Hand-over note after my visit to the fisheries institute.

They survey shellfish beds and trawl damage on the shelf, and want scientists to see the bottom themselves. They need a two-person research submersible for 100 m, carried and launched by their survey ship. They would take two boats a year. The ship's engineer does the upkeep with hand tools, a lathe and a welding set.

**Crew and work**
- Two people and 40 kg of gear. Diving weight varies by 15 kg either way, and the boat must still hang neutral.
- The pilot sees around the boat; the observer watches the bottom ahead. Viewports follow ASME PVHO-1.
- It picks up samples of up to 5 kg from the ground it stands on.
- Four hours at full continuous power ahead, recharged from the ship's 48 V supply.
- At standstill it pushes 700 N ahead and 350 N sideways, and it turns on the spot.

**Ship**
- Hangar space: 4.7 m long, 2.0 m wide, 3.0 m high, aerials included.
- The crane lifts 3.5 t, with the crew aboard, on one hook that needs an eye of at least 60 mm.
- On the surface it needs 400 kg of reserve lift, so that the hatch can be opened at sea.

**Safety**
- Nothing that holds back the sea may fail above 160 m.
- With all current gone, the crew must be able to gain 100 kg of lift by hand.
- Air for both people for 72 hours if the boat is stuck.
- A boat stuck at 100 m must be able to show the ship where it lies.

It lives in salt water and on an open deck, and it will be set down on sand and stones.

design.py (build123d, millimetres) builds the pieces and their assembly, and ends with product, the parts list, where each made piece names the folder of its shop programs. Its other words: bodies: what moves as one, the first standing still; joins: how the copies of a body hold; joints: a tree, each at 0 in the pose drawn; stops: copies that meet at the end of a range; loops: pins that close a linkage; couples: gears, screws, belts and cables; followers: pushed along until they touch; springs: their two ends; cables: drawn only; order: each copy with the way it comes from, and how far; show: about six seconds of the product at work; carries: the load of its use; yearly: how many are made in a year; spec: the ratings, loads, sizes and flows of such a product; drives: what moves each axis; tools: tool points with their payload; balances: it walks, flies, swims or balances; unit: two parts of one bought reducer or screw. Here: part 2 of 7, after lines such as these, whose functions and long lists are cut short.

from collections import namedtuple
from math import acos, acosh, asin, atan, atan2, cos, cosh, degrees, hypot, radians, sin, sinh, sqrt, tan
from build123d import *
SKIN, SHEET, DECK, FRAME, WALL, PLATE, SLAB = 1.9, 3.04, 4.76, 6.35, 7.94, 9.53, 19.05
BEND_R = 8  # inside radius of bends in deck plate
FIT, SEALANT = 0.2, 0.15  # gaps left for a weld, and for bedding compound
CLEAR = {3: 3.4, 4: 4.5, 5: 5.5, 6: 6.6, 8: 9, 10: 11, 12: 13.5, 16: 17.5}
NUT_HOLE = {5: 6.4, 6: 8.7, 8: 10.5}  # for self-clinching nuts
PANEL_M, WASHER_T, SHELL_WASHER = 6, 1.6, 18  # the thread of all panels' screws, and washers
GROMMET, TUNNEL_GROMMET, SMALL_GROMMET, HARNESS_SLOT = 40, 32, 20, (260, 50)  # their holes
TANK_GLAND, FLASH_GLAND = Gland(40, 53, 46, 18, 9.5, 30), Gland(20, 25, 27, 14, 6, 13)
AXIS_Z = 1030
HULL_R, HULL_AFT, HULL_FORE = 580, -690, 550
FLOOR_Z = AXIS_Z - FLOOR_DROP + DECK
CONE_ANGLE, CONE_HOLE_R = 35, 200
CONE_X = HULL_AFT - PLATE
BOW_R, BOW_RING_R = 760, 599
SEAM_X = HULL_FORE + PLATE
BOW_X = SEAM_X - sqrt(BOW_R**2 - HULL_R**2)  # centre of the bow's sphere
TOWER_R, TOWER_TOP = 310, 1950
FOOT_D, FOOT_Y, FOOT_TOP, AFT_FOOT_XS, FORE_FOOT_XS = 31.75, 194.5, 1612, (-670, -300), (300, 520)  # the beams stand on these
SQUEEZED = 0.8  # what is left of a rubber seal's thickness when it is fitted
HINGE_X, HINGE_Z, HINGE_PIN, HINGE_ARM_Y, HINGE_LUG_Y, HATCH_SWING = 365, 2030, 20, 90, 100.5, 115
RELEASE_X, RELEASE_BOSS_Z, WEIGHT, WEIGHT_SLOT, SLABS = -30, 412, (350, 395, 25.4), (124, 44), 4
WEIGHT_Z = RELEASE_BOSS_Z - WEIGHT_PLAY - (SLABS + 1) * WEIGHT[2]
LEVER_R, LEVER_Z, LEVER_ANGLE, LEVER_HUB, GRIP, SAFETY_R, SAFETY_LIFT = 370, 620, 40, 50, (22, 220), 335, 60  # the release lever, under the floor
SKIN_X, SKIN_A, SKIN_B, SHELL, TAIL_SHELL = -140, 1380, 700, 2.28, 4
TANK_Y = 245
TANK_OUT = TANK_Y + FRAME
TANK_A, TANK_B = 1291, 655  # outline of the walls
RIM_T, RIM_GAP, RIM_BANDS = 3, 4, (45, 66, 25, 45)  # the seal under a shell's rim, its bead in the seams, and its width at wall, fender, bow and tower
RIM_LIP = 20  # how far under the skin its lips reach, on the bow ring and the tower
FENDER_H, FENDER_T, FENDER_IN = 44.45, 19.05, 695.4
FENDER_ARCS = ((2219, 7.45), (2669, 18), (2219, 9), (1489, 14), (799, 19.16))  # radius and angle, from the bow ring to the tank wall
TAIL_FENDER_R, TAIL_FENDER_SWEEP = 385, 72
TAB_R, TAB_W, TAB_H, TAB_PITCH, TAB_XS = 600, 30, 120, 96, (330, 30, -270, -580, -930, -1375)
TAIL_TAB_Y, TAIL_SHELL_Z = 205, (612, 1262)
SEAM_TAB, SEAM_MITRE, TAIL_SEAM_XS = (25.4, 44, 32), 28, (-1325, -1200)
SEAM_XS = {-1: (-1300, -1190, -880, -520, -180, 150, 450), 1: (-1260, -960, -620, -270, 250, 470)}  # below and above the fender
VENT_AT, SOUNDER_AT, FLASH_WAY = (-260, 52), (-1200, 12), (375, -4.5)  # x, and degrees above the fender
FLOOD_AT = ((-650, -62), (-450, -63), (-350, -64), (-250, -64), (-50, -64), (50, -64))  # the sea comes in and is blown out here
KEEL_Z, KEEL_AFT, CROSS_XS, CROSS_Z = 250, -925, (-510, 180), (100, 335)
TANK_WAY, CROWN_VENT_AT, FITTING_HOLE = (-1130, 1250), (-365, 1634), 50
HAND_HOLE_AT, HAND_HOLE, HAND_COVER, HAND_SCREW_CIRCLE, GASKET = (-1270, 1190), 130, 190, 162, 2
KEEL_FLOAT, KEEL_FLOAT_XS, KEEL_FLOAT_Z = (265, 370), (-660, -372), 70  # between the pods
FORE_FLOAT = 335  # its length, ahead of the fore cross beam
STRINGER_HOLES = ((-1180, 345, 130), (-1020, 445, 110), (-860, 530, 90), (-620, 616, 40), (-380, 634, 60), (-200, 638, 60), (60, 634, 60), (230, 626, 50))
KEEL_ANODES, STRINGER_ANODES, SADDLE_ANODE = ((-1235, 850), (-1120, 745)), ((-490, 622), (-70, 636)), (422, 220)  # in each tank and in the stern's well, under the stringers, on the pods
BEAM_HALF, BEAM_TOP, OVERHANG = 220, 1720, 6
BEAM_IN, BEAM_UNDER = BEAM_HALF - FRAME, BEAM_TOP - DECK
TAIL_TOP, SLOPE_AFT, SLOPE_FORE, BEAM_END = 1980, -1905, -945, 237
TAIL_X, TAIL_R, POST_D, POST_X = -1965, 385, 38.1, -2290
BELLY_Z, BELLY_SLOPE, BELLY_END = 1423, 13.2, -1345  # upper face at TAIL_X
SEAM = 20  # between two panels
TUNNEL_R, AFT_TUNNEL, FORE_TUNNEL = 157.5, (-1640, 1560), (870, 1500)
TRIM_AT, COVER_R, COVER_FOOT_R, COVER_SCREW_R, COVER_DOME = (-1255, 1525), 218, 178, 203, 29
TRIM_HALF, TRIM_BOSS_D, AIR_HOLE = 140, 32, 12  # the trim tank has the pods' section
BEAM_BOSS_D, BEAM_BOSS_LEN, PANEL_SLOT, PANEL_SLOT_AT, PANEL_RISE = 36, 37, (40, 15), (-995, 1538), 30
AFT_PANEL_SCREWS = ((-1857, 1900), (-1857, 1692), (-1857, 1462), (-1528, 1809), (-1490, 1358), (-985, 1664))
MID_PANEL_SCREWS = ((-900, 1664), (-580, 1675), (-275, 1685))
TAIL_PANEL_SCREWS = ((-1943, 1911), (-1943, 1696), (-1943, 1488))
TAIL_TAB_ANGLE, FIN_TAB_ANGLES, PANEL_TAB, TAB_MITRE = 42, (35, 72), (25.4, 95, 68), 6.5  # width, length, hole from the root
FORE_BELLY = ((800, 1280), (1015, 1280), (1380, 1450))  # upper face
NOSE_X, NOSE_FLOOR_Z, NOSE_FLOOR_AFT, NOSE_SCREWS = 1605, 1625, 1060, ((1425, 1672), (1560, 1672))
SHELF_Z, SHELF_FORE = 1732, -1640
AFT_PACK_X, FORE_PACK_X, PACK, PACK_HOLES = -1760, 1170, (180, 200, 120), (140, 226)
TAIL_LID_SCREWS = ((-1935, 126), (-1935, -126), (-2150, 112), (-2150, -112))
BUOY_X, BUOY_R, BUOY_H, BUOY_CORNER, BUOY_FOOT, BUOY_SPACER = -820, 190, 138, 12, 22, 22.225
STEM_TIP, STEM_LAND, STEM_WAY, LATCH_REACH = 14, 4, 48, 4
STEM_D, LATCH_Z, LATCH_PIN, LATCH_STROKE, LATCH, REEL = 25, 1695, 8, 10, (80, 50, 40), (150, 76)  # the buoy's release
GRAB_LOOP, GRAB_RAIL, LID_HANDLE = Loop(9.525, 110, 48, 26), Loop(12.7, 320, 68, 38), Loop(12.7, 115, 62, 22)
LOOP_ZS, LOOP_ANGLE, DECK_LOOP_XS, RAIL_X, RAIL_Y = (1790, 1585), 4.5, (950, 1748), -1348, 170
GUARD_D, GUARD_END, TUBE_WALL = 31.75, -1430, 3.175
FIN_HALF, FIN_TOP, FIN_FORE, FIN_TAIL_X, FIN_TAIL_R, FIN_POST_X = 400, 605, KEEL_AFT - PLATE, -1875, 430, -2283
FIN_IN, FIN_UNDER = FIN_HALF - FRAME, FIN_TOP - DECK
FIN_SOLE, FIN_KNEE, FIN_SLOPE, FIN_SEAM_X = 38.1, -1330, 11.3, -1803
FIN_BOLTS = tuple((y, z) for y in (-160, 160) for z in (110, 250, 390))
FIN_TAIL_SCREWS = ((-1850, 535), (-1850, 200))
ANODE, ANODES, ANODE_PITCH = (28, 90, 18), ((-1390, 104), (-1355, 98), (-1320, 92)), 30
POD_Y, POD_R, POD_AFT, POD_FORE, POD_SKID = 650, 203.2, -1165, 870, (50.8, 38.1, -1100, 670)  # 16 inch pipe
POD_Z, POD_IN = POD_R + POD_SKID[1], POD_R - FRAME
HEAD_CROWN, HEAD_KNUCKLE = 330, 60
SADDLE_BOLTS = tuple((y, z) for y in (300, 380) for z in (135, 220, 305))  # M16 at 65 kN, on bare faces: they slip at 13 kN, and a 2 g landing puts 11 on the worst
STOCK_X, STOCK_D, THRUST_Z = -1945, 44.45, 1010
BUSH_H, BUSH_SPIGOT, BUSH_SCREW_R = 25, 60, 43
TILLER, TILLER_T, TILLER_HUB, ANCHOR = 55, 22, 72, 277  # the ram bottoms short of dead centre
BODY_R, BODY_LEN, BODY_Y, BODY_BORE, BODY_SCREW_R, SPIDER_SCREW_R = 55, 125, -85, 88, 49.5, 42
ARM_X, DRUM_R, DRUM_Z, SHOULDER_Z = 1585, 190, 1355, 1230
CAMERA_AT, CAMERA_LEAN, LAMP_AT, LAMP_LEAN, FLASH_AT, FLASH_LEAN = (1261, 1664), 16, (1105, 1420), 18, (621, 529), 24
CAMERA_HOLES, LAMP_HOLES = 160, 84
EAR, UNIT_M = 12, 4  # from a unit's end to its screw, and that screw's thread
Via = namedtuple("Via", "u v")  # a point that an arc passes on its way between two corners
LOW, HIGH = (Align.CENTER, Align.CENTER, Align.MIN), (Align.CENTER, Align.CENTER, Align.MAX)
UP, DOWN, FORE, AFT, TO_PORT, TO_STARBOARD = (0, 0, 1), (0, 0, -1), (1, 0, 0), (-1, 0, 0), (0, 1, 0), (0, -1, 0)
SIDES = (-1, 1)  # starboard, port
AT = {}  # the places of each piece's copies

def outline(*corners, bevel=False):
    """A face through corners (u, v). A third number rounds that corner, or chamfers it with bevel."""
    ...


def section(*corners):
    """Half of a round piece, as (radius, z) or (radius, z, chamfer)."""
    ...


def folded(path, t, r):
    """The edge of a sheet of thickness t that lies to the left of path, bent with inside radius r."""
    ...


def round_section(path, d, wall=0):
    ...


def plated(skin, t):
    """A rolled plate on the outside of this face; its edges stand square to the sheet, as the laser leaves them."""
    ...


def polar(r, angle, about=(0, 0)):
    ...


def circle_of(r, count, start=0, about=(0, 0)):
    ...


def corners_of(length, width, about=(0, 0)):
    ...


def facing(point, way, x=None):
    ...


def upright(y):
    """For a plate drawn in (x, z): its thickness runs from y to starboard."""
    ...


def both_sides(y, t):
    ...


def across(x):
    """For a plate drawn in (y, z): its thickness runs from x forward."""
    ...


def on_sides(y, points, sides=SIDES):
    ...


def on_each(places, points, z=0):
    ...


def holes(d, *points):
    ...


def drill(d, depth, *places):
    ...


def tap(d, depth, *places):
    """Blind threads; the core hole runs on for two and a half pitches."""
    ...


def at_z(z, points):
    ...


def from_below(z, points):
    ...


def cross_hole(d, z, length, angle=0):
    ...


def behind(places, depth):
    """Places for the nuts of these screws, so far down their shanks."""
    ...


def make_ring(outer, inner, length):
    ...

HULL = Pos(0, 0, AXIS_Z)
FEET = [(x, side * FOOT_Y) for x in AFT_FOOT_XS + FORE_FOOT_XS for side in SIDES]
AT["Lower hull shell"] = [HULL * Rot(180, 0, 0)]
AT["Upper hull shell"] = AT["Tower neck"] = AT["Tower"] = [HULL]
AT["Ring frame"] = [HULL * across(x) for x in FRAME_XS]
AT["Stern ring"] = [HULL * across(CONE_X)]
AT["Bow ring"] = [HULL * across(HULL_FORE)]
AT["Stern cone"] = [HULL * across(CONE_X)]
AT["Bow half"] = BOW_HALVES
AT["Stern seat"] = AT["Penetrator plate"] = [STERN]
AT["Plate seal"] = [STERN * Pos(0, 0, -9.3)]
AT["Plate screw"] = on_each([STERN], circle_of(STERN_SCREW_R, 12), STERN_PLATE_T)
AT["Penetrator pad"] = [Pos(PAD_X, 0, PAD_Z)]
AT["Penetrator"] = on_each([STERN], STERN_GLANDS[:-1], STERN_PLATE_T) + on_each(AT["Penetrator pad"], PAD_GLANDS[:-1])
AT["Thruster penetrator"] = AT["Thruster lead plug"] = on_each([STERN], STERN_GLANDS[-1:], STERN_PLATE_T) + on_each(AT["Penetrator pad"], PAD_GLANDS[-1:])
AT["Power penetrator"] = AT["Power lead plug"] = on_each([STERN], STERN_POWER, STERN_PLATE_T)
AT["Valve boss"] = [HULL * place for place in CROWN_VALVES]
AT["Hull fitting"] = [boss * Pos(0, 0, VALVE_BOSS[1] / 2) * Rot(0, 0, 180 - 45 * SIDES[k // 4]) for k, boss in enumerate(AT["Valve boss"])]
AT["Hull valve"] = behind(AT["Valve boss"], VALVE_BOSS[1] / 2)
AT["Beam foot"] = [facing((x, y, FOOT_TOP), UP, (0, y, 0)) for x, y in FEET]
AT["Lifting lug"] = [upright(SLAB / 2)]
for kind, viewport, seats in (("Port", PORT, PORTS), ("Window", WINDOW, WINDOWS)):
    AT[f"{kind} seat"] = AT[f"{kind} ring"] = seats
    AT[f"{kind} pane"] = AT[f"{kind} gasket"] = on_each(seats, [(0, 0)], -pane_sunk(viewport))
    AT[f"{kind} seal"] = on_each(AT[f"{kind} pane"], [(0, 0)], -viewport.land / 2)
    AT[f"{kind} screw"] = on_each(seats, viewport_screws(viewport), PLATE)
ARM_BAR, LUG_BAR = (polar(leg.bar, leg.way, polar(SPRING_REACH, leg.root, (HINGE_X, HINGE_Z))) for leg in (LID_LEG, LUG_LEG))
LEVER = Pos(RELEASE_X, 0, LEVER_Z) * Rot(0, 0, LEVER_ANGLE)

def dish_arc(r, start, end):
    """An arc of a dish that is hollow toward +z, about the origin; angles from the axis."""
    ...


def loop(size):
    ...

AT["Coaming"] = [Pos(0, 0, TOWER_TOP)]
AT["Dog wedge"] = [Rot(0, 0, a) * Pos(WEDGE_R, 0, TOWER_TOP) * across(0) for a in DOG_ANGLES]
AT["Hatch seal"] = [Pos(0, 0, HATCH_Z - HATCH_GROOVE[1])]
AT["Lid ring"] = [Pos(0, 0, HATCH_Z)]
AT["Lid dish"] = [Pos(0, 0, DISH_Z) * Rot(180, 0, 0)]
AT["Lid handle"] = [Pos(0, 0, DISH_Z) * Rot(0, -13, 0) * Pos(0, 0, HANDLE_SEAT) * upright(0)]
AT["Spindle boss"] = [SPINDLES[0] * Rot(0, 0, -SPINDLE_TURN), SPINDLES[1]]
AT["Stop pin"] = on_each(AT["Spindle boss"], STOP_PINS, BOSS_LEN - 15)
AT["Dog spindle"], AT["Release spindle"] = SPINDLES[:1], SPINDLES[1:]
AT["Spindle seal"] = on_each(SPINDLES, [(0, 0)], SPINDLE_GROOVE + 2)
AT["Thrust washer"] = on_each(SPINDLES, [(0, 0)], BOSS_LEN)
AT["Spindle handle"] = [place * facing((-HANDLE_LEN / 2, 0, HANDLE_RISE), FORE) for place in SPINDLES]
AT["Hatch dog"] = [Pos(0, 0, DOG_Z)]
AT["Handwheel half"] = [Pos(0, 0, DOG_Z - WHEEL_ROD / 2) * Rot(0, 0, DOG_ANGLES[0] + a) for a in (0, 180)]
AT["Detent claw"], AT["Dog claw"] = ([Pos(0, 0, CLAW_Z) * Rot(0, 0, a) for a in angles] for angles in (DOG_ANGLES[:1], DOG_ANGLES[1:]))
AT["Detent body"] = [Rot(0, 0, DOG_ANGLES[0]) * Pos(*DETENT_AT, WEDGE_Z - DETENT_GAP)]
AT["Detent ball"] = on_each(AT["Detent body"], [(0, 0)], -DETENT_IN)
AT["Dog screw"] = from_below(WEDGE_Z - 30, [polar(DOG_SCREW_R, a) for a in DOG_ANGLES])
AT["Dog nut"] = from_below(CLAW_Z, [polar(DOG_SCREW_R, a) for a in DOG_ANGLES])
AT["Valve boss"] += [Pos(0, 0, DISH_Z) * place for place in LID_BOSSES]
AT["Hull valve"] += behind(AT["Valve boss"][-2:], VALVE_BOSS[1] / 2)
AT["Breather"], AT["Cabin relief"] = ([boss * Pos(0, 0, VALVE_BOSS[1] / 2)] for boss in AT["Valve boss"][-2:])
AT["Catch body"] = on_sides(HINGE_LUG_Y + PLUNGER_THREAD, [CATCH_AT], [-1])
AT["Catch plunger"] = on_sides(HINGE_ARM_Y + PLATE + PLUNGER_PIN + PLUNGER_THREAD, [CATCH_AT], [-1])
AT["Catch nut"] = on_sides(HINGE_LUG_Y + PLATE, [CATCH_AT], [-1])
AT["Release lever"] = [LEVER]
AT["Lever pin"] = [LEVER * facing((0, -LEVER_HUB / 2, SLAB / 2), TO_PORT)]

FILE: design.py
AT["Lever grip"] = [LEVER * Pos(LEVER_R, 0, SLAB)]
AT["Safety pin"] = [LEVER * Pos(SAFETY_R, 0, FLOOR_Z - LEVER_Z)]
AT["Hinge arm"] = both_sides(HINGE_ARM_Y, PLATE)
AT["Hinge lug"] = both_sides(HINGE_LUG_Y, PLATE)
AT["Arm bar"] = [upright(HINGE_ARM_Y) * Pos(*ARM_BAR)]
AT["Lug bar"] = [upright(HINGE_LUG_Y) * Pos(*LUG_BAR)]
AT["Hinge pin"] = on_sides(HINGE_LUG_Y + PLATE, [(HINGE_X, HINGE_Z)], [-1])
AT["Hinge washer"] = on_sides(HINGE_LUG_Y + PLATE + 0.4, [(HINGE_X, HINGE_Z)], [1])
AT["Hinge screw"] = [AT["Hinge washer"][0] * Pos(0, 0, 2)]
AT["Hatch spring"] = [upright(0) * Pos(HINGE_X, HINGE_Z)]
AT["Spring mandrel"] = on_sides(0, [(HINGE_X, HINGE_Z)])
AT["Release bar"] = [facing((RELEASE_X - 50, 0, WEIGHT_Z - 8), FORE)]
AT["Weight slab"] = [Pos(RELEASE_X, 0, WEIGHT_Z + k * WEIGHT[2]) for k in range(SLABS)]
AT["Weight cap"] = [Pos(RELEASE_X, 0, WEIGHT_Z + SLABS * WEIGHT[2])]


# ---------------------------------------------------------------- Side tanks
# Each of the four is painted on both faces and screwed down on a rubber seal, so that it comes off for the hull's survey and for the fittings under it


def skin_body(inset, collar=False):
    """The outer form, less inset; with collar it rises round the tower."""
    a, b = SKIN_A - inset, SKIN_B - inset
    with BuildPart(mode=Mode.PRIVATE) as form:
        with BuildSketch():
            with Locations((SKIN_X, 0)):
                Ellipse(a, b)
            split(bisect_by=Plane.XZ)
        revolve(axis=Axis.X)
        if collar:
            Cylinder(TOWER_R + RIM_T + SHELL - inset, SKIN_B + 40, align=LOW)
            fillet([e for e in form.edges() if e.geom_type == GeomType.BSPLINE], 10 + inset)
    return form.part


def on_skin(x, rise, side, inset=0):
    """A place on the shells, facing out, at x and so many degrees above the fender."""
    a, b = SKIN_A - inset, SKIN_B - inset
    r = b * sqrt(1 - ((x - SKIN_X) / a) ** 2)
    y, z = polar(r, rise)
    way = Vector((x - SKIN_X) / a**2, side * y / b**2, z / b**2).normalized()
    return facing((x, side * y, z), way, Vector(UP).cross(way).normalized())


def tab_at(x, side, t=SHELL + RIM_T):
    """A rolled tab behind the shells, set back until its ends clear them."""
    place = on_skin(x, 0, side, t)
    bend = place.position.Y / Plane(place).z_dir.Y
    return place * Pos(0, 0, -0.25 - max(0, TAB_H**2 / 8 * (1 / bend - 1 / TAB_R)))


def tab_hole(way):
    return Pos(0, 0, -TAB_R) * Rot(-way * degrees(TAB_PITCH / 2 / TAB_R), 0, 0) * Pos(0, 0, TAB_R)


def seam_tab_at(x, level, side, way):
    """The hole of a flat tab under a shell's edge, facing out; the tab stands on the wall's outboard (1) or inboard (-1) side, with y away from it."""
    t, wall, (width, _, hole) = SHELL + RIM_T if way > 0 else TAIL_SHELL, TANK_Y + FRAME / 2 + way * (FRAME / 2 + 0.1), SEAM_TAB
    r, y, slant = (SKIN_B - t) * sqrt(1 - ((x - SKIN_X) / (SKIN_A - t)) ** 2), wall, FRAME * tan(radians(SEAM_MITRE))
    for _ in range(5):
        on = Plane(on_skin(x, level * degrees(acos(y / r)), side, t))
        place = facing(on.origin, on.z_dir, Vector(0, side * way, 0).cross(on.z_dir).normalized()) * Pos(0, 0, -0.2 - (hole**2 + width**2) / (2 * r))
        root = [side * way * (place * Pos(0, -hole - reach, z)).position.Y for reach, z in ((slant * (way > 0), 0), (slant * (way < 0), -FRAME))]
        y += wall - way * min(root)
    return place


def screw_seat(place):
    """Where the washer over this hole in a tab bears on the shell."""
    out = 0
    for _ in range(4):
        p = (place * Pos(0, 0, out)).position
        slope = Vector((p.X - SKIN_X) / SKIN_A**2, p.Y / SKIN_B**2, p.Z / SKIN_B**2)
        out += (1 - slope.dot(p - Vector(SKIN_X, 0, 0))) / (2 * slope.dot(Plane(place).z_dir))
    return place * Pos(0, 0, out + SHELL_WASHER / 2 * sin(radians(slope.get_angle(Plane(place).z_dir))))


TAIL_TAB_X = SKIN_X - (SKIN_A - TAIL_SHELL) * sqrt(1 - (TAIL_TAB_Y / (SKIN_B - TAIL_SHELL)) ** 2)
SIDE_TABS = {side: [tab_at(x, side) for x in TAB_XS] for side in SIDES}
TAIL_TABS = [tab_at(TAIL_TAB_X, side, TAIL_SHELL) for side in SIDES]
SEAM_HOLES = {(side, level): [seam_tab_at(x, level, side, 1) for x in SEAM_XS[level]] for side in SIDES for level in SIDES}
TAIL_SEAM_HOLES = [seam_tab_at(x, -1, side, -1) for side in SIDES for x in TAIL_SEAM_XS]
SHELL_SCREWS = {(side, level): [screw_seat(place) for place in [tab * tab_hole(level) for tab in SIDE_TABS[side]] + places] for (side, level), places in SEAM_HOLES.items()}
TAIL_SHELL_SCREWS = [screw_seat(tab * tab_hole(way)) for tab in TAIL_TABS for way in SIDES] + [screw_seat(place) * Pos(0, 0, SEALANT) for place in TAIL_SEAM_HOLES]
HAND_HOLE_SCREWS = circle_of(HAND_SCREW_CIRCLE / 2, 6, 30)
SHELL_TOP = SKIN_B * sqrt(1 - (TANK_OUT / SKIN_B) ** 2)


def shell_box(side, level, y=RIM_GAP, z=RIM_GAP, x=0):
    """The room of the shell on this side, above (1) or below (-1) the fender; it keeps y from the wall, z from the fender and x from the bow."""
    y, z = TANK_OUT + y, FENDER_H / 2 + z
    corner = (SKIN_X - SKIN_A, min(side * y, side * (SKIN_B + 1)), min(level * z, level * SHELL_TOP))
    return Solid.make_box(SEAM_X - x - corner[0], SKIN_B + 1 - y, SHELL_TOP - z, Plane(corner))


def shell_ways(side, level):
    """Diameters and places of the holes for fittings and for the sea."""
    fittings = [(FITTING_HOLE, on_skin(x, rise, side)) for x, rise in ((VENT_AT, SOUNDER_AT) if level > 0 else FLOOD_AT)]
    gland = [(FLASH_GLAND.d + 0.5, on_skin(*FLASH_WAY, side))] if side < 0 and level < 0 else []
    return fittings + gland


def shell_holes(side, level):
    return [(CLEAR[PANEL_M], place) for place in SHELL_SCREWS[side, level]] + shell_ways(side, level)


def tank_shell(side, level):
    with BuildPart() as shell:
        add(skin_body(0, level > 0))
        add(skin_body(SHELL, level > 0), mode=Mode.SUBTRACT)
        add(shell_box(side, level), mode=Mode.INTERSECT)
        for d, place in shell_holes(side, level):
            drill(d, 10, place * Pos(0, 0, 2))
    return shell.part


def rim_lips(collar):
    """They lie on the bow ring's rim and aft face and round the tower, and point into the tank: its air keeps them on when the shell swells."""
    pressed = (1 - SQUEEZED) * RIM_T
    x, r = HULL_FORE + pressed, BOW_RING_R - pressed
    with BuildPart(mode=Mode.PRIVATE) as lips:
        revolve(outline((x - RIM_T, HULL_R), (x, HULL_R), (x, r), (SEAM_X + RIM_T, r), (SEAM_X + RIM_T, SKIN_B), (x - RIM_T, SKIN_B)), Axis.X)
        if collar:
            add(make_ring(2 * (TOWER_R - pressed + RIM_T), 2 * (TOWER_R - pressed), SKIN_B))
        add(skin_body(SHELL + 1, collar), mode=Mode.INTERSECT)
        add(skin_body(RIM_LIP), mode=Mode.SUBTRACT)
    return lips.part


def rim_seal(side, level):
    """Its band lies between the shell and the tabs, the bow ring and the tower; its bead is squeezed against the wall and the fender."""
    (wall, fender, bow, tower), squeeze = RIM_BANDS, RIM_GAP * (1 - 1 / SQUEEZED)
    opening = shell_box(side, level, wall, fender - FENDER_H / 2, bow) - Solid.make_cylinder(TOWER_R + tower, SKIN_B)
    with BuildPart() as seal:
        add(skin_body(0, level > 0))
        add(skin_body(SHELL + RIM_T, level > 0), mode=Mode.SUBTRACT)
        add(rim_lips(level > 0))
        add(shell_box(side, level, squeeze, squeeze), mode=Mode.INTERSECT)
        add(opening, mode=Mode.SUBTRACT)
        add(shell_box(side, level, x=-1) - skin_body(SHELL, level > 0), mode=Mode.SUBTRACT)
        drill(PANEL_M, 12, *[place * Pos(0, 0, 2) for place in SHELL_SCREWS[side, level]])
        for d, place in shell_ways(side, level):
            drill(d, 12, place * Pos(0, 0, 2))
    return seal.part


def make_starboard_upper_shell():
    return tank_shell(-1, 1)


def make_port_upper_shell():
    return tank_shell(1, 1)


def make_starboard_lower_shell():
    return tank_shell(-1, -1)


def make_port_lower_shell():
    return tank_shell(1, -1)


def tail_box():
    low, high = TAIL_SHELL_Z
    return Solid.make_box(SKIN_A / 2, 2 * TANK_Y - FIT, high - low, Plane((SKIN_X - SKIN_A - 1, FIT / 2 - TANK_Y, low - AXIS_Z)))


def make_tail_shell():
    with BuildPart() as shell:
        add(skin_body(0))
        add(skin_body(TAIL_SHELL), mode=Mode.SUBTRACT)
        add(tail_box(), mode=Mode.INTERSECT)
        drill(CLEAR[PANEL_M], 10, *[place * Pos(0, 0, 2) for place in TAIL_SHELL_SCREWS])
    return shell.part


def make_shell_tab():
    half = degrees(TAB_H / 2 / TAB_R)
    edge = Pos(0, -TAB_R) * Rot(0, 0, 180) * outline(*dish_arc(TAB_R, -half, half), *dish_arc(TAB_R - FRAME, half, -half))
    with BuildPart() as tab:
        extrude(Plane.YZ * edge, TAB_W / 2, both=True)
        drill(PANEL_M, 10, *[tab_hole(way) * Pos(0, 0, 1) for way in SIDES])
    return tab.part


def flat_tab(size, mitre):
    """y runs from its root, and z = 0 is its shorter face."""
    width, length, hole = size
    with BuildPart() as tab:
        with BuildSketch(Plane.YZ):
            add(outline((0, 0), (length, 0), (length, -FRAME), (-FRAME * tan(radians(mitre)), -FRAME)))
        extrude(amount=width / 2, both=True)
        drill(PANEL_M, FRAME, Pos(0, hole, 0))
    return tab.part


def make_seam_tab():
    return flat_tab(SEAM_TAB, SEAM_MITRE)


def arc_path(start, heading, arcs):
    """Arcs (radius, angle) that turn left one after the other."""
    edges = []
    for r, angle in arcs:
        centre = polar(r, heading + 90, start)
        start, mid, end = (polar(r, heading - 90 + angle * share, centre) for share in (0, 0.5, 1))
        edges.append(Edge.make_three_point_arc(start, mid, end))
        start, heading = end, heading + angle
    return Wire(edges)


def fender_run():
    """Start, heading and arcs of the fender's centre line."""
    (r0, a0), (r1, a1) = FENDER_ARCS[:2]
    centre = polar(r1 - r0, 90 - a1 / 2, (SKIN_X, FENDER_IN - r1))
    return polar(r0 + FENDER_T / 2, 90 - a1 / 2 - a0, centre), 180 - a1 / 2 - a0, [(r + FENDER_T / 2, a) for r, a in FENDER_ARCS]


def tail_fender_run():
    r = TAIL_FENDER_R + FENDER_T / 2
    return polar(r, 180 - TAIL_FENDER_SWEEP / 2, (SKIN_X - SKIN_A - 0.1 + TAIL_FENDER_R, 0)), 270 - TAIL_FENDER_SWEEP / 2, [(r, TAIL_FENDER_SWEEP)]


def fender(run):
    path = arc_path(*run)
    with BuildPart() as bar:
        sweep(Face.make_rect(FENDER_H, FENDER_T, Plane(path @ 0, x_dir=UP, z_dir=path % 0)), path)
    return bar.part


def make_fender():
    return fender(fender_run())


def make_tail_fender():
    return fender(tail_fender_run())


def hull_cut():
    """The hull's outline where the tank walls meet it."""
    y, rim = TANK_Y - 0.1, CONE_X - WALL * sin(radians(CONE_ANGLE))
    reach = acosh(HULL_R / y)
    cone = [Vector(rim - (HULL_R - y * cosh(u)) / tan(radians(CONE_ANGLE)), AXIS_Z + y * sinh(u)) for u in (reach * k / 12 for k in range(-12, 13))]
    ends = [cone[-1], Vector(2 * HULL_FORE, cone[-1].Y), Vector(2 * HULL_FORE, cone[0].Y), cone[0]]
    return Face(Wire([Edge.make_spline(cone), *(Edge.make_line(a, b) for a, b in zip(ends, ends[1:]))]))


def wall_blank(x0, x1, level):
    with Locations((SKIN_X, AXIS_Z)):
        Ellipse(TANK_A, TANK_B)
    add(outline((x0, AXIS_Z), (x1, AXIS_Z), (x1, AXIS_Z + level * SKIN_B), (x0, AXIS_Z + level * SKIN_B)), mode=Mode.INTERSECT)
    add(hull_cut(), mode=Mode.SUBTRACT)


WALL_AT_TOWER = sqrt(TOWER_R**2 - TANK_Y**2) + FIT


def make_aft_tank_wall():
    with BuildPart() as wall:
        with BuildSketch():
            wall_blank(SKIN_X - SKIN_A, -WALL_AT_TOWER, 1)
            holes(TANK_GLAND.d + 0.5, TANK_WAY)
            holes(FITTING_HOLE, CROWN_VENT_AT)
            holes(HAND_HOLE, HAND_HOLE_AT)
            holes(PANEL_M, *[(HAND_HOLE_AT[0] + x, HAND_HOLE_AT[1] + z) for x, z in HAND_HOLE_SCREWS])
        extrude(amount=FRAME)
    return wall.part


def make_fore_tank_wall():
    with BuildPart() as wall:
        with BuildSketch():
            wall_blank(WALL_AT_TOWER, HULL_FORE, 1)
        extrude(amount=FRAME)
    return wall.part


def hand_hole_plate(t, bore=0):
    with BuildPart() as plate:
        add(make_ring(HAND_COVER, bore, t))
        drill(CLEAR[PANEL_M], t, *at_z(t, HAND_HOLE_SCREWS))
    return plate.part


def make_tank_cover():
    return hand_hole_plate(DECK)


def make_tank_gasket():
    return hand_hole_plate(GASKET, HAND_HOLE)


def anode_holes(points, angle):
    return [p for at in points for p in circle_of(ANODE_PITCH / 2, 2, angle, at)]


def make_keel_wall():
    with BuildPart() as wall:
        with BuildSketch():
            wall_blank(SKIN_X - SKIN_A, HULL_FORE, -1)
            add(outline((KEEL_AFT, 580), (KEEL_AFT, 70), (-800, 70, 30), (-600, KEEL_Z, 30), (250, KEEL_Z, 30), (340, 460), (-720, 460)))
            for x in CROSS_XS:
                with Locations((x - PLATE / 2, KEEL_Z)):
                    Rectangle(PLATE + 2 * FIT, 2 * (CROSS_Z[1] - KEEL_Z), mode=Mode.SUBTRACT)
            holes(8, *anode_holes(KEEL_ANODES, 0))
        extrude(amount=FRAME)
    return wall.part


def tab_notches(tabs):
    for tab in tabs:
        corners = [(tab * Pos(x, 0, z)).position for x, z in corners_of(TAB_W + 0.1, 2 * FRAME + 0.1)]
        add(outline(*[(corners[k].X, corners[k].Y) for k in (0, 1, 3, 2)]), mode=Mode.SUBTRACT)


def make_stringer():
    start, heading, _ = fender_run()
    edge = arc_path(polar(FENDER_T / 2, heading + 90, start), heading, FENDER_ARCS)
    rim, r = CONE_X - WALL * sin(radians(CONE_ANGLE)), HULL_R + 0.05
    toe = rim - (r - TANK_OUT) / tan(radians(CONE_ANGLE))
    with BuildPart() as stringer:
        with BuildSketch():
            add(Face(Wire([*edge.edges(), *Wire.make_polygon([edge @ 1, (toe, 0), edge @ 0], close=False).edges()])))
            add(outline((SKIN_X - SKIN_A, TANK_OUT), (toe, TANK_OUT), (rim, r), (HULL_FORE, r), (HULL_FORE, SKIN_B), (SKIN_X - SKIN_A, SKIN_B)), mode=Mode.INTERSECT)
            tab_notches(SIDE_TABS[1])
            for x, y, d in STRINGER_HOLES:
                holes(d, (x, y))
            holes(8, *anode_holes(STRINGER_ANODES, 0))
        extrude(amount=DECK / 2, both=True)
    return stringer.part


def make_tail_stringer():
    y, x = TANK_Y - 0.05, SKIN_X - TANK_A + 40
    with BuildPart() as stringer:
        with BuildSketch():
            with Locations((SKIN_X, 0)):
                Ellipse(SKIN_A - TAIL_SHELL - 1, SKIN_B - TAIL_SHELL - 1)
            add(outline((SKIN_X - SKIN_A, -y), (x, -y), Via(x - 55, 0), (x, y), (SKIN_X - SKIN_A, y)), mode=Mode.INTERSECT)
            tab_notches(TAIL_TABS)
        extrude(amount=DECK / 2, both=True)
    return stringer.part


def make_cross_beam():
    with BuildPart() as beam:
        with BuildSketch():
            with Locations((0, sum(CROSS_Z) / 2)):
                RectangleRounded(2 * (POD_Y - POD_R - 30), CROSS_Z[1] - CROSS_Z[0], 12)
            holes(CLEAR[16], *[(side * y, z) for side in SIDES for y, z in SADDLE_BOLTS])
        extrude(amount=PLATE)
    return beam.part


def make_keel_plate():
    with BuildPart() as plate:
        with BuildSketch():
            with Locations((0, 250)):
                RectangleRounded(2 * TANK_OUT + 50, 380, 15)
            holes(CLEAR[12], *FIN_BOLTS)
            holes(180, (0, 250))
        extrude(amount=PLATE)
    return plate.part


def make_shell_fitting(d, height):
    """A round fitting in a shell, with its spigot through the hole."""
    with BuildPart() as fitting:
        revolve(section((0, height), (d / 2, height, height / 2), (d / 2, 0), (FITTING_HOLE / 2 - FIT, 0), (FITTING_HOLE / 2 - FIT, -28, 1), (0, -28)), Axis.Z)
    return fitting.part


AT["Aft tank wall"] = AT["Fore tank wall"] = AT["Keel wall"] = both_sides(TANK_Y, FRAME)
AT["Cross beam"] = [across(x - PLATE) for x in CROSS_XS]
AT["Keel plate"] = [across(FIN_FORE)]
AT["Stringer"] = AT["Fender"] = [HULL * Rot(180, 0, 0), HULL]
AT["Tail stringer"] = [HULL]
AT["Shell tab"] = [HULL * tab for tab in SIDE_TABS[-1] + SIDE_TABS[1] + TAIL_TABS]
AT["Starboard upper shell"] = AT["Port upper shell"] = AT["Starboard lower shell"] = AT["Port lower shell"] = AT["Tail shell"] = AT["Tail fender"] = [HULL]
RIM_SEALS = {"Starboard lower seal": (-1, -1), "Starboard upper seal": (-1, 1), "Port lower seal": (1, -1), "Port upper seal": (1, 1)}
AT.update({name: [HULL] for name in RIM_SEALS})
AT["Seam tab"] = [HULL * place * Pos(0, -SEAM_TAB[2], -FRAME) * Rot(0, 180, 0) for places in SEAM_HOLES.values() for place in places] + [HULL * place * Pos(0, -SEAM_TAB[2], 0) for place in TAIL_SEAM_HOLES]
AT["Shell washer"] = [HULL * place for places in (*SHELL_SCREWS.values(), TAIL_SHELL_SCREWS) for place in places]
AT["Shell screw"] = on_each(AT["Shell washer"], [(0, 0)], WASHER_T)
AT["Tank gland"] = on_sides(TANK_OUT, [TANK_WAY])
AT["Tank gland nut"] = behind(AT["Tank gland"], FRAME)
AT["Flash gland"] = [HULL * on_skin(*FLASH_WAY, -1)]
AT["Flash gland nut"] = behind(AT["Flash gland"], SHELL + SQUEEZED * RIM_T)
AT["Vent valve"] = [HULL * on_skin(*VENT_AT, side) for side in SIDES] + behind(on_sides(TANK_OUT, [CROWN_VENT_AT]), FRAME)
AT["Tank gasket"] = behind(on_sides(TANK_OUT, [HAND_HOLE_AT]), FRAME)
AT["Tank cover"] = on_each(AT["Tank gasket"], [(0, 0)], GASKET)
AT["Tank cover bolt"] = on_each(AT["Tank cover"], HAND_HOLE_SCREWS, DECK)
AT["Keel float"] = [Pos(x, 0, KEEL_FLOAT_Z) for x in KEEL_FLOAT_XS]
AT["Fore float"] = [Pos(CROSS_XS[1] + SEALANT + FORE_FLOAT / 2, 0, KEEL_FLOAT_Z)]
AT["Side transducer"] = [HULL * on_skin(*SOUNDER_AT, side) for side in SIDES]


# ---------------------------------------------------------------- The rounded tails of beam and fin

Tail = namedtuple("Tail", "half x r under floor slope seam screws tabs post")
FIN_FLOOR = FIN_SOLE + DECK
TAB_BACK = (0.2, 0.55)  # flat tabs stand behind the rolled panels, above and below
BEAM_TAIL = Tail(BEAM_HALF, TAIL_X, TAIL_R, TAIL_TOP - DECK, BELLY_Z, BELLY_SLOPE, SLOPE_AFT, TAIL_PANEL_SCREWS, (TAIL_TAB_ANGLE,), POST_X)
FIN_TAIL = Tail(FIN_HALF, FIN_TAIL_X, FIN_TAIL_R, FIN_UNDER, FIN_FLOOR + (FIN_KNEE - FIN_TAIL_X) * tan(radians(FIN_SLOPE)), FIN_SLOPE, FIN_SEAM_X, FIN_TAIL_SCREWS, FIN_TAB_ANGLES, FIN_POST_X)


def floor_z(tail, x):
    return tail.floor - (x - tail.x) * tan(radians(tail.slope))


def floor_of(tail):
    return Pos(tail.x, 0, tail.floor) * Rot(0, tail.slope, 0)


def tail_point(tail, angle, out=0):
    return polar(tail.r + out, 90 + angle, (tail.x, tail.half - tail.r))


def tail_plan(tail, front, sloped=False):
    """A deck's outline from the tip to x = front; sloped: as it lies in the floor's plane."""
    tip = degrees(acos((tail.r - tail.half) / (tail.r + OVERHANG)))
    points = [(front, tail.half + OVERHANG), *(tail_point(tail, tip * share, OVERHANG) for share in (0, 0.5, 1))]
    a, b, c, d = [((x - tail.x) / cos(radians(tail.slope)), y) if sloped else (x, y) for x, y in points]
    return outline(a, b, Via(*c), (d[0], 0), Via(c[0], -c[1]), (b[0], -b[1]), (a[0], -a[1]))


def tail_tabs(tail, side):
    """The tabs behind one tail panel: z = 0 on their outer faces, y from the root."""
    places = []
    for angle in tail.tabs:
        way, rise = Vector(*polar(1, side * (90 + angle))), Plane(floor_of(tail)).z_dir
        (x0, y0), (x1, y1) = (tail_point(tail, angle, -back) for back in TAB_BACK)
        places.append(facing((x0, side * y0, tail.under), way, Vector(DOWN).cross(way)))
        foot = facing((x1, side * y1, floor_z(tail, x1)), way, rise.cross(way).normalized())
        places.append(foot * Pos(PANEL_TAB[1] / 2 * Plane(foot).x_dir.Z, 0, 0))
    return places


def tail_screws(tail, side):
    return on_sides(tail.half + SKIN, tail.screws, [side]) + [tab * Pos(0, PANEL_TAB[2], SKIN + TAB_BACK[k % 2]) for k, tab in enumerate(tail_tabs(tail, side))]


def tail_panel(tail, side):
    end = degrees(acos((tail.r - tail.half + 5) / tail.r))
    a, b, c, d = [Vector(x, side * y, 0) for x, y in ((tail.seam - SEAM / 2, tail.half), *(tail_point(tail, end * share) for share in (0, 0.5, 1)))]
    skin = Shell.extrude(Wire([Edge.make_line(a, b), Edge.make_three_point_arc(b, c, d)]), (0, 0, tail.under - 3))
    skin = skin.cut(floor_of(tail) * Solid.make_box(2000, 2000, 3000, Plane((-1000, -1000, 3 - 3000))))
    with BuildPart() as panel:
        add(plated(Shell(skin.faces()), SKIN))
        drill(CLEAR[PANEL_M], 6, *[place * Pos(0, 0, 2) for place in tail_screws(tail, side)])
    return panel.part


def tail_post(tail):
    foot = floor_z(tail, tail.post)
    with BuildPart() as post:
        with BuildSketch(Plane.XY.offset(-20)):
            Circle(POST_D / 2)
            holes(POST_D - 2 * TUBE_WALL, (0, 0))
        extrude(amount=tail.under - foot + 20)
        split(bisect_by=Plane(Rot(0, tail.slope, 0)))
    return post.part


def make_panel_tab():
    return flat_tab(PANEL_TAB, 0)


def make_sloped_tab():  # it stands on a sloping floor
    return flat_tab(PANEL_TAB, TAB_MITRE)


def make_beam_boss():
    with BuildPart() as boss:
        revolve(section((0, 0), (BEAM_BOSS_D / 2, 0, 1), (BEAM_BOSS_D / 2, -BEAM_BOSS_LEN, 1), (0, -BEAM_BOSS_LEN)), Axis.Z)
        tap(12, 27, (0, 0))
    return boss.part


def make_beam_pillar():
    """Between a foot on the hull and the deck, so that the beam's bolts are drawn from above."""
    r, height = POST_D / 2, BEAM_UNDER - FOOT_TOP
    with BuildPart() as pillar:
        revolve(section((CLEAR[12] / 2, 0, 1), (r, 0, 1), (r, height, 1), (CLEAR[12] / 2, height, 1)), Axis.Z)
    return pillar.part


# ---------------------------------------------------------------- Aft beam

BUSH_SCREWS = circle_of(BUSH_SCREW_R, 4, 45)
COVER_SCREWS = circle_of(COVER_SCREW_R, 12, 0, TRIM_AT)
AFT_KEEL = ((-1300, floor_z(BEAM_TAIL, -1300)), (-1200, 1272), (-950, 1400), (-800, 1512), (-700, 1577))  # follows the stern cone
DECK_SLOPE = degrees(atan2(TAIL_TOP - BEAM_TOP, SLOPE_FORE - SLOPE_AFT))
TOWER_CUT = 2 * TOWER_R + 20
MAST = {"Aerial": (-2228, 28), "Call aerial": (-2232, -38), "Pinger": (-2165, -30), "Beacon": (-2075, 0), "Telephone transducer": (-1965, 40)}
THRUSTER_WAY, HARNESS_X, SHELF_WAY, TUNNEL_WAY = (-1865, 0), -1400, (-1870, -165), BODY_Y - 59
HEAD_DEPTH = HEAD_CROWN - sqrt((HEAD_CROWN - HEAD_KNUCKLE) ** 2 - (POD_IN - HEAD_KNUCKLE) ** 2)
TRIM_SEAT_R = sqrt((HEAD_CROWN + FRAME) ** 2 - (BEAM_IN - TRIM_HALF - HEAD_DEPTH + HEAD_CROWN) ** 2) + FIT  # where its heads pass the frames

LATCH_X, REEL_X, LINE_DROP = BUOY_X + STEM_WAY / 2, BUOY_X - STEM_WAY / 2 - 2.5, 16
LATCH_SCREWS, REEL_SCREWS = [(LATCH_X + x, 0) for x in (35, 68)], [(REEL_X - REEL[1] / 2, side * (REEL[0] / 2 + EAR)) for side in SIDES]


def deck_z(x):
    """Underside of the sloping deck."""
    return BEAM_UNDER + (SLOPE_FORE - x) * tan(radians(DECK_SLOPE))


def bush_seat(about, screw_hole=8):
    holes(BUSH_SPIGOT + 0.4, about)
    holes(screw_hole, *[(about[0] + x, about[1] + y) for x, y in BUSH_SCREWS])


def make_aft_frame():
    with BuildPart() as frame:
        with BuildSketch():
            add(outline((TAIL_X, BELLY_Z), *AFT_KEEL, (-BEAM_END, AFT_KEEL[-1][1]), (-BEAM_END, BEAM_UNDER), (SLOPE_FORE, BEAM_UNDER), (SLOPE_AFT, TAIL_TOP - DECK, BEND_R + 1), (TAIL_X, TAIL_TOP - DECK)))
            holes(2 * (TUNNEL_R + SHEET + FIT), AFT_TUNNEL)
            holes(2 * TRIM_SEAT_R, TRIM_AT)
            holes(AIR_HOLE, *circle_of(COVER_FOOT_R - 12, 2, 90, TRIM_AT))  # flood the covers
            holes(PANEL_M, *AFT_PANEL_SCREWS, *MID_PANEL_SCREWS, *TAIL_PANEL_SCREWS)
            holes(NUT_HOLE[8], *COVER_SCREWS)
        extrude(amount=FRAME)
    return frame.part


def make_aft_panel():
    aft, fore = SLOPE_AFT + SEAM / 2, SLOPE_FORE - SEAM / 2
    with BuildPart() as panel:
        with BuildSketch():
            add(outline((aft, floor_z(BEAM_TAIL, aft) + PANEL_RISE, 4), (GUARD_END, floor_z(BEAM_TAIL, GUARD_END) + PANEL_RISE), *[(x, z + 6) for x, z in AFT_KEEL[:2]], (fore, AFT_KEEL[2][1] + 6, 4), (fore, deck_z(fore) - 12, 4), (aft, deck_z(aft) - 12, 4)))
            holes(2 * TUNNEL_R, AFT_TUNNEL)
            holes(2 * COVER_R + 3, TRIM_AT)
            holes(CLEAR[PANEL_M], *AFT_PANEL_SCREWS)
            with Locations(PANEL_SLOT_AT):
                SlotOverall(*PANEL_SLOT, mode=Mode.SUBTRACT)
        extrude(amount=SKIN)
    return panel.part


def make_mid_panel():
    aft = SLOPE_FORE + SEAM / 2
    with BuildPart() as panel:
        with BuildSketch():
            add(outline((aft, 1414, 4), *AFT_KEEL[3:], (-BEAM_END, AFT_KEEL[-1][1], 4), (-BEAM_END, BEAM_UNDER - 12, 4), (aft, BEAM_UNDER - 12, 4)))
            holes(CLEAR[PANEL_M], *MID_PANEL_SCREWS)
        extrude(amount=SKIN)
    return panel.part


def make_aft_deck():
    path = ((TAIL_X, TAIL_TOP - DECK), (SLOPE_AFT, TAIL_TOP - DECK), (SLOPE_FORE, BEAM_UNDER), (-BEAM_END, BEAM_UNDER))
    with BuildPart() as deck:
        extrude(Plane.XZ * folded(path, DECK, BEND_R), BEAM_HALF + OVERHANG, both=True)
        with BuildSketch(Plane.XY.offset(TAIL_TOP - DECK)):
            add(tail_plan(BEAM_TAIL, TAIL_X + 20))
        extrude(amount=DECK)
        with BuildSketch(Plane.XY.offset(TAIL_TOP)):
            add(outline((-1925, -108, 20), (-1925, 108, 20), (-2110, 108, 40), (-2250, 72, 20), (-2250, -72, 20), (-2110, -108, 40)))  # way in to the tiller
            with Locations(*TAIL_LID_SCREWS):
                Circle(NUT_HOLE[PANEL_M] / 2)
        extrude(amount=-DECK, mode=Mode.SUBTRACT)
        with BuildSketch(Plane.XY.offset(BEAM_TOP)):
            Circle(TOWER_CUT / 2)
            SlotOverall(980, SLAB + 4)  # for the lifting lug
        extrude(amount=-DECK, mode=Mode.SUBTRACT)
        drill(CLEAR[12], DECK, *at_z(BEAM_TOP, FEET[:4]))
        drill(STEM_WAY, DECK, (BUOY_X, 0, BEAM_TOP))
        drill(CLEAR[PANEL_M], DECK, *at_z(BEAM_TOP, LATCH_SCREWS + REEL_SCREWS))
    return deck.part


def make_tail_lid():
    with BuildPart() as lid:
        with BuildSketch():
            add(outline((-1912, -142, 20), (-1912, 142, 20), (-2140, 142, 60), (-2262, 84, 20), (-2262, -84, 20), (-2140, -142, 60)))
            holes(CLEAR[PANEL_M], *TAIL_LID_SCREWS)
            holes(CLEAR[16], *MAST.values())
            holes(AIR_HOLE, (-1965, -60), (-2160, 50))  # let the air out
        extrude(amount=FRAME)
    return lid.part


def make_aft_belly():
    along = lambda x: ((x - TAIL_X) / cos(radians(BELLY_SLOPE)), 0)
    with BuildPart() as belly:
        with BuildSketch():
            add(tail_plan(BEAM_TAIL, BELLY_END, sloped=True))
            holes(84, along(STOCK_X))
            holes(GROMMET, along(THRUSTER_WAY[0]))
            with Locations(along(HARNESS_X)):
                SlotOverall(*HARNESS_SLOT, rotation=90, mode=Mode.SUBTRACT)
        extrude(amount=-DECK)
    return belly.part


def guard_path():
    """Follows the belly's edge, in the belly's plane."""
    y, end = BEAM_HALF - 8, (GUARD_END - TAIL_X) / cos(radians(BELLY_SLOPE))
    side, tip = (TAIL_R - 15, 55), (72, 70)
    run = arc_path((0, y), 180, [side, tip, side])
    shift = Pos(0, -(run @ 0 + run @ 1).Y / 2)
    a, b = (shift * run) @ 0, (shift * run) @ 1
    return Wire([Edge.make_line((end, a.Y), a), *(shift * run).edges(), Edge.make_line(b, (end, b.Y))])


def make_guard_rail():
    path = guard_path()
    with BuildPart() as rail:
        sweep(round_section(path, GUARD_D, TUBE_WALL), path)
    return rail.part


def make_beam_post():
    return tail_post(BEAM_TAIL)


def make_starboard_beam_tail():
    return tail_panel(BEAM_TAIL, -1)


def make_port_beam_tail():
    return tail_panel(BEAM_TAIL, 1)


def make_beam_bulkhead():
    with BuildPart() as bulkhead:
        with BuildSketch():
            with Locations((0, (1490 + BEAM_UNDER) / 2)):
                Rectangle(2 * BEAM_IN - FIT, BEAM_UNDER - 1490)
                RectangleRounded(300, 120, 40, mode=Mode.SUBTRACT)
        extrude(amount=FRAME)
    return bulkhead.part


STEER_ANCHOR, SENSOR_FOOT = (STOCK_X - ANCHOR, TILLER), [(STOCK_X + x, -105) for x in (-16, 16)]


def make_steering_shelf():
    half = BEAM_IN - FIT / 2
    with BuildPart() as shelf:
        with BuildSketch():
            add(outline((SHELF_FORE, -half), (SHELF_FORE, half), (TAIL_X, half), (-2252, 84, 15), (-2252, -84, 15), (TAIL_X, -half)))
            bush_seat((STOCK_X, 0))
            holes(6, *corners_of(*PACK_HOLES, (AFT_PACK_X, 0)), *SENSOR_FOOT)
            holes(60, SHELF_WAY)
        extrude(amount=-PLATE)
    return shelf.part


def make_tunnel():
    with BuildPart() as tunnel:
        Cylinder(TUNNEL_R + SHEET, 2 * BEAM_HALF, rotation=(0, 0, 180))
        Cylinder(TUNNEL_R, 2 * BEAM_HALF, rotation=(0, 0, 180), mode=Mode.SUBTRACT)
        drill(TUNNEL_GROMMET, 10, facing((TUNNEL_R + 5, 0, TUNNEL_WAY), FORE))
    return tunnel.part


def make_spider():
    r = TUNNEL_R - FIT
    with BuildPart() as spider:
        with BuildSketch():
            with PolarLocations(0, 3, 60):
                Rectangle(r + 5, 22, align=(Align.MIN, Align.CENTER))
            Circle(r, mode=Mode.INTERSECT)
            Circle(BODY_R)
            holes(60.4, (0, 0))
            holes(CLEAR[6], *circle_of(SPIDER_SCREW_R, 3))
        extrude(amount=FRAME)
    return spider.part


def make_trim_tank():  # 50 l, for 12 bar
    with BuildPart() as tank:
        Cylinder(POD_R, 2 * TRIM_HALF, rotation=(0, 0, 180))
        Cylinder(POD_IN, 2 * TRIM_HALF, rotation=(0, 0, 180), mode=Mode.SUBTRACT)
        drill(TRIM_BOSS_D, 12, facing((POD_R + 2, 0, 0), FORE))
    return tank.part


def make_trim_head():
    return make_pod_head()


def make_trim_boss():
    return shouldered_boss(TRIM_BOSS_D, 16)


def cover_line():
    """The inside of the cover over the trim tank's head: its radius, and the angle at which it meets the flange."""
    return (COVER_FOOT_R**2 + COVER_DOME**2) / (2 * COVER_DOME), degrees(2 * atan(COVER_DOME / COVER_FOOT_R))


def make_trim_cover():
    r, angle = cover_line()
    centre = Pos(0, 0, r - COVER_DOME)
    with BuildPart() as cover:
        revolve(centre * section((0, 0), *dish_arc(r + SHEET, 0, angle + 3)), Axis.Z)
        Cylinder(COVER_R, SHEET, align=HIGH)
        revolve(centre * section((0, 0), *dish_arc(r, 0, angle + 6)), Axis.Z, mode=Mode.SUBTRACT)
        split(bisect_by=Plane.XY, keep=Keep.BOTTOM)
        drill(CLEAR[8], SHEET, *circle_of(COVER_SCREW_R, 12))
    return cover.part


def make_grab_loop():
    return loop(GRAB_LOOP)


def make_loop_doubler():
    with BuildPart() as doubler:
        with BuildSketch():
            RectangleRounded(LOOP_ZS[0] - LOOP_ZS[1] + GRAB_LOOP.span + 45, PANEL_TAB[0], 6)
        extrude(amount=-DECK)
    return doubler.part


def make_grab_rail():
    return loop(GRAB_RAIL)


def make_buoy_foot():
    bore = STEM_D / 2 + 1
    with BuildPart() as foot:
        revolve(section((STEM_WAY / 2, 0), (40, 0, 1), (40, BUOY_FOOT, 1), (bore, BUOY_FOOT, 1), (bore, BUOY_FOOT - STEM_LAND)), Axis.Z)
    return foot.part


def make_buoy_stem():
    """The latch's pin stands in its upper hole, and the line is tied through the lower."""
    r, latch = STEM_D / 2, LATCH_Z - BEAM_TOP - BUOY_FOOT
    with BuildPart() as stem:
        revolve(section((0, 0), (r, 0, 1), (r, -2 * STEM_LAND), (STEM_TIP / 2, latch - 26, 2), (0, latch - 26)), Axis.Z)
        tap(12, 22, (0, 0))
        cross_hole(LATCH_PIN + 1, latch, STEM_D)
        cross_hole(5, latch - LINE_DROP, STEM_D)
    return stem.part


def make_buoy_base():
    return make_ring(2 * BUOY_R + 6, CLEAR[12], SHEET)


def buoy_line():
    return (CLEAR[12] / 2, 0), (BUOY_R - SHEET - 4, 0), (BUOY_R - SHEET, BUOY_H)


def make_buoy_shell():
    with BuildPart() as shell:
        revolve(Plane.XZ * folded(buoy_line()[::-1], SHEET, BUOY_CORNER), Axis.Z)
    return shell.part


def make_buoy_float():
    r, bore = BUOY_R - 10, BUOY_SPACER / 2 + 1
    with BuildPart() as core:
        revolve(section((bore, 0), (r, 0), (r, BUOY_H - 2, BUOY_CORNER), (bore, BUOY_H - 2)), Axis.Z)
    return core.part


def make_buoy_spacer():
    return make_ring(BUOY_SPACER, BUOY_SPACER - 2 * TUBE_WALL, BUOY_H + 0.1)


def make_buoy_bolt():
    length = BUOY_H + 2 * SHEET + 18
    with BuildPart() as bolt:
        revolve(section((0, -length), (6, -length, 1), (6, 0), (15, 0), (15, 6, 1), (0, 6)), Axis.Z)
        with Locations(Location((0, 0, 27), (90, 0, 0))):
            Torus(21, 5)
    return bolt.part


def make_latch_case():
    with BuildPart() as case:
        Box(*LATCH, align=(Align.MIN, Align.CENTER, Align.MAX))
        drill(LATCH_PIN + 0.1, 35 + LATCH_STROKE, facing((0, 0, LATCH_Z - BEAM_UNDER), AFT))
        drill(PANEL_M, 12, *[(x - LATCH_X, y) for x, y in LATCH_SCREWS])
    return case.part


def make_line_reel():
    d, width = REEL
    with BuildPart() as reel:
        with Locations(facing((0, 0, -d / 2 - 4), FORE)):
            Cylinder(d / 2, width)
        Box(width, d + 4 * EAR, 10, align=HIGH)
        drill(PANEL_M, 10, *[(0, y) for _, y in REEL_SCREWS])
    return reel.part


ON_SLOPE = Pos(RAIL_X, 0, deck_z(RAIL_X)) * Rot(0, DECK_SLOPE, 0) * Pos(0, 0, DECK)
TUNNELS = [facing((x, 0, z), TO_PORT, way) for (x, z), way in ((AFT_TUNNEL, (0.8, 0, -0.6)), (FORE_TUNNEL, (-0.8, 0, 0.6)))]
TRIM = facing((TRIM_AT[0], 0, TRIM_AT[1]), TO_PORT, DOWN)
LOOP_FOOT, LOOP_BACK = (tail_point(BEAM_TAIL, LOOP_ANGLE, out) for out in (SKIN, -TAB_BACK[0]))
BUOY_Z = BEAM_TOP + BUOY_FOOT + SHEET + BUOY_H
AT["Aft frame"] = both_sides(BEAM_IN, FRAME)
AT["Aft panel"] = AT["Mid panel"] = both_sides(BEAM_HALF, SKIN)
AT["Aft deck"] = AT["Starboard beam tail"] = AT["Port beam tail"] = [Pos()]
AT["Aft belly"] = [floor_of(BEAM_TAIL)]
AT["Guard rail"] = [floor_of(BEAM_TAIL) * Pos(0, 0, -DECK - GUARD_D / 2)]
AT["Beam post"] = [Pos(POST_X, 0, floor_z(BEAM_TAIL, POST_X))]
AT["Beam bulkhead"] = [across(SLOPE_FORE + 12)]
AT["Steering shelf"] = [Pos(0, 0, SHELF_Z)]
AT["Tunnel"] = TUNNELS
AT["Spider"] = on_each(TUNNELS, [(0, 0)], BODY_Y + BODY_LEN)
AT["Trim tank"] = [TRIM]
AT["Trim head"] = behind(on_sides(TRIM_HALF, [TRIM_AT]), 0)
AT["Trim boss"] = [TRIM * facing((POD_R, 0, 0), FORE, UP)]
AT["Trim fitting"] = on_each(AT["Trim boss"], [(0, 0)], 16)
AT["Trim cover"] = behind(on_sides(BEAM_HALF, [TRIM_AT]), 0)
AT["Cover screw"] = on_sides(BEAM_HALF + SHEET, COVER_SCREWS)
AT["Cover nut"] = behind(AT["Cover screw"], SHEET + FRAME)
AT["Aft panel screw"] = on_sides(BEAM_HALF + SKIN, AFT_PANEL_SCREWS + MID_PANEL_SCREWS)
AT["Beam tail screw"] = tail_screws(BEAM_TAIL, -1) + tail_screws(BEAM_TAIL, 1)
AT["Panel tab"], AT["Sloped tab"] = ([tab for tail in (BEAM_TAIL, FIN_TAIL) for side in SIDES for tab in tail_tabs(tail, side)[k::2]] for k in (0, 1))
AT["Beam pillar"] = at_z(FOOT_TOP, FEET)
AT["Deck washer"] = at_z(BEAM_TOP, FEET)
AT["Deck bolt"] = at_z(BEAM_TOP + 2.5, FEET)
AT["Beam boss"] = [facing((FIN_FORE, y, z), FORE) for y, z in FIN_BOLTS]
AT["Beam bolt"] = [facing((KEEL_AFT, y, z), FORE) for y, z in FIN_BOLTS]
AT["Tail lid"] = [Pos(0, 0, TAIL_TOP)]
AT["Tail lid screw"] = at_z(TAIL_TOP + FRAME, TAIL_LID_SCREWS)
AT["Tail lid nut"] = behind(AT["Tail lid screw"], FRAME + DECK)
AT.update({name: at_z(TAIL_TOP + FRAME, [point]) for name, point in MAST.items()})
AT["Mast nut"] = from_below(TAIL_TOP, MAST.values())
AT["Grab rail"] = [ON_SLOPE * upright(side * RAIL_Y) for side in SIDES]
AT["Grab loop"] = [facing((LOOP_FOOT[0], side * LOOP_FOOT[1], z), (*polar(1, side * (90 + LOOP_ANGLE) + 90), 0), UP) for side in SIDES for z in LOOP_ZS]
AT["Loop doubler"] = [facing((LOOP_BACK[0], side * LOOP_BACK[1], sum(LOOP_ZS) / 2), (*polar(1, side * (90 + LOOP_ANGLE)), 0), UP) for side in SIDES]
AT["Buoy foot"] = [Pos(BUOY_X, 0, BEAM_TOP)]
AT["Buoy base"] = AT["Buoy stem"] = [Pos(BUOY_X, 0, BEAM_TOP + BUOY_FOOT)]
AT["Latch case"] = [Pos(LATCH_X, 0, BEAM_UNDER)]
AT["Latch pin"] = [facing((BUOY_X + LATCH_REACH, 0, LATCH_Z), FORE)]
AT["Line reel"] = [Pos(REEL_X - REEL[1] / 2, 0, BEAM_UNDER)]
AT["Latch screw"] = at_z(BEAM_TOP, LATCH_SCREWS + REEL_SCREWS)
AT["Buoy spacer"] = AT["Buoy float"] = [Pos(BUOY_X, 0, BUOY_Z - BUOY_H)]
AT["Buoy shell"] = [Pos(BUOY_X, 0, BUOY_Z + 0.1) * Rot(180, 0, 0)]
AT["Buoy bolt"] = [Pos(BUOY_X, 0, BUOY_Z + 0.1 + SHEET)]


# ---------------------------------------------------------------- Fore beam

NOSE_AFT, NOSE_UNDER = FORE_BELLY[2][0], NOSE_FLOOR_Z - PLATE
BOW_SEAT = AXIS_Z + sqrt(BOW_RING_R**2 - BEAM_IN**2) + 0.05  # the frames rest on the bow ring, which unloads their bolts
BOW_ARC = ((572, BOW_SEAT), Via(*polar(739, 30, (BOW_X, AXIS_Z))), (765, FORE_BELLY[0][1]))  # follows the bow
FORE_KEEL = ((BEAM_END, 1573), (470, 1573), (500, BOW_SEAT), *BOW_ARC)
SLEW_ANCHOR = (ARM_X - ANCHOR, TILLER)
HOSE_WAY, SLEW_WAY = (960, 0), (1325, -110)


def foot_holes(at, lean, pitch):
    return [polar(side * pitch / 2, lean, at) for side in SIDES]


LIGHT_SCREWS = foot_holes(CAMERA_AT, CAMERA_LEAN, CAMERA_HOLES) + foot_holes(LAMP_AT, LAMP_LEAN, LAMP_HOLES)
LAMP_WAY = (1052, 1530)
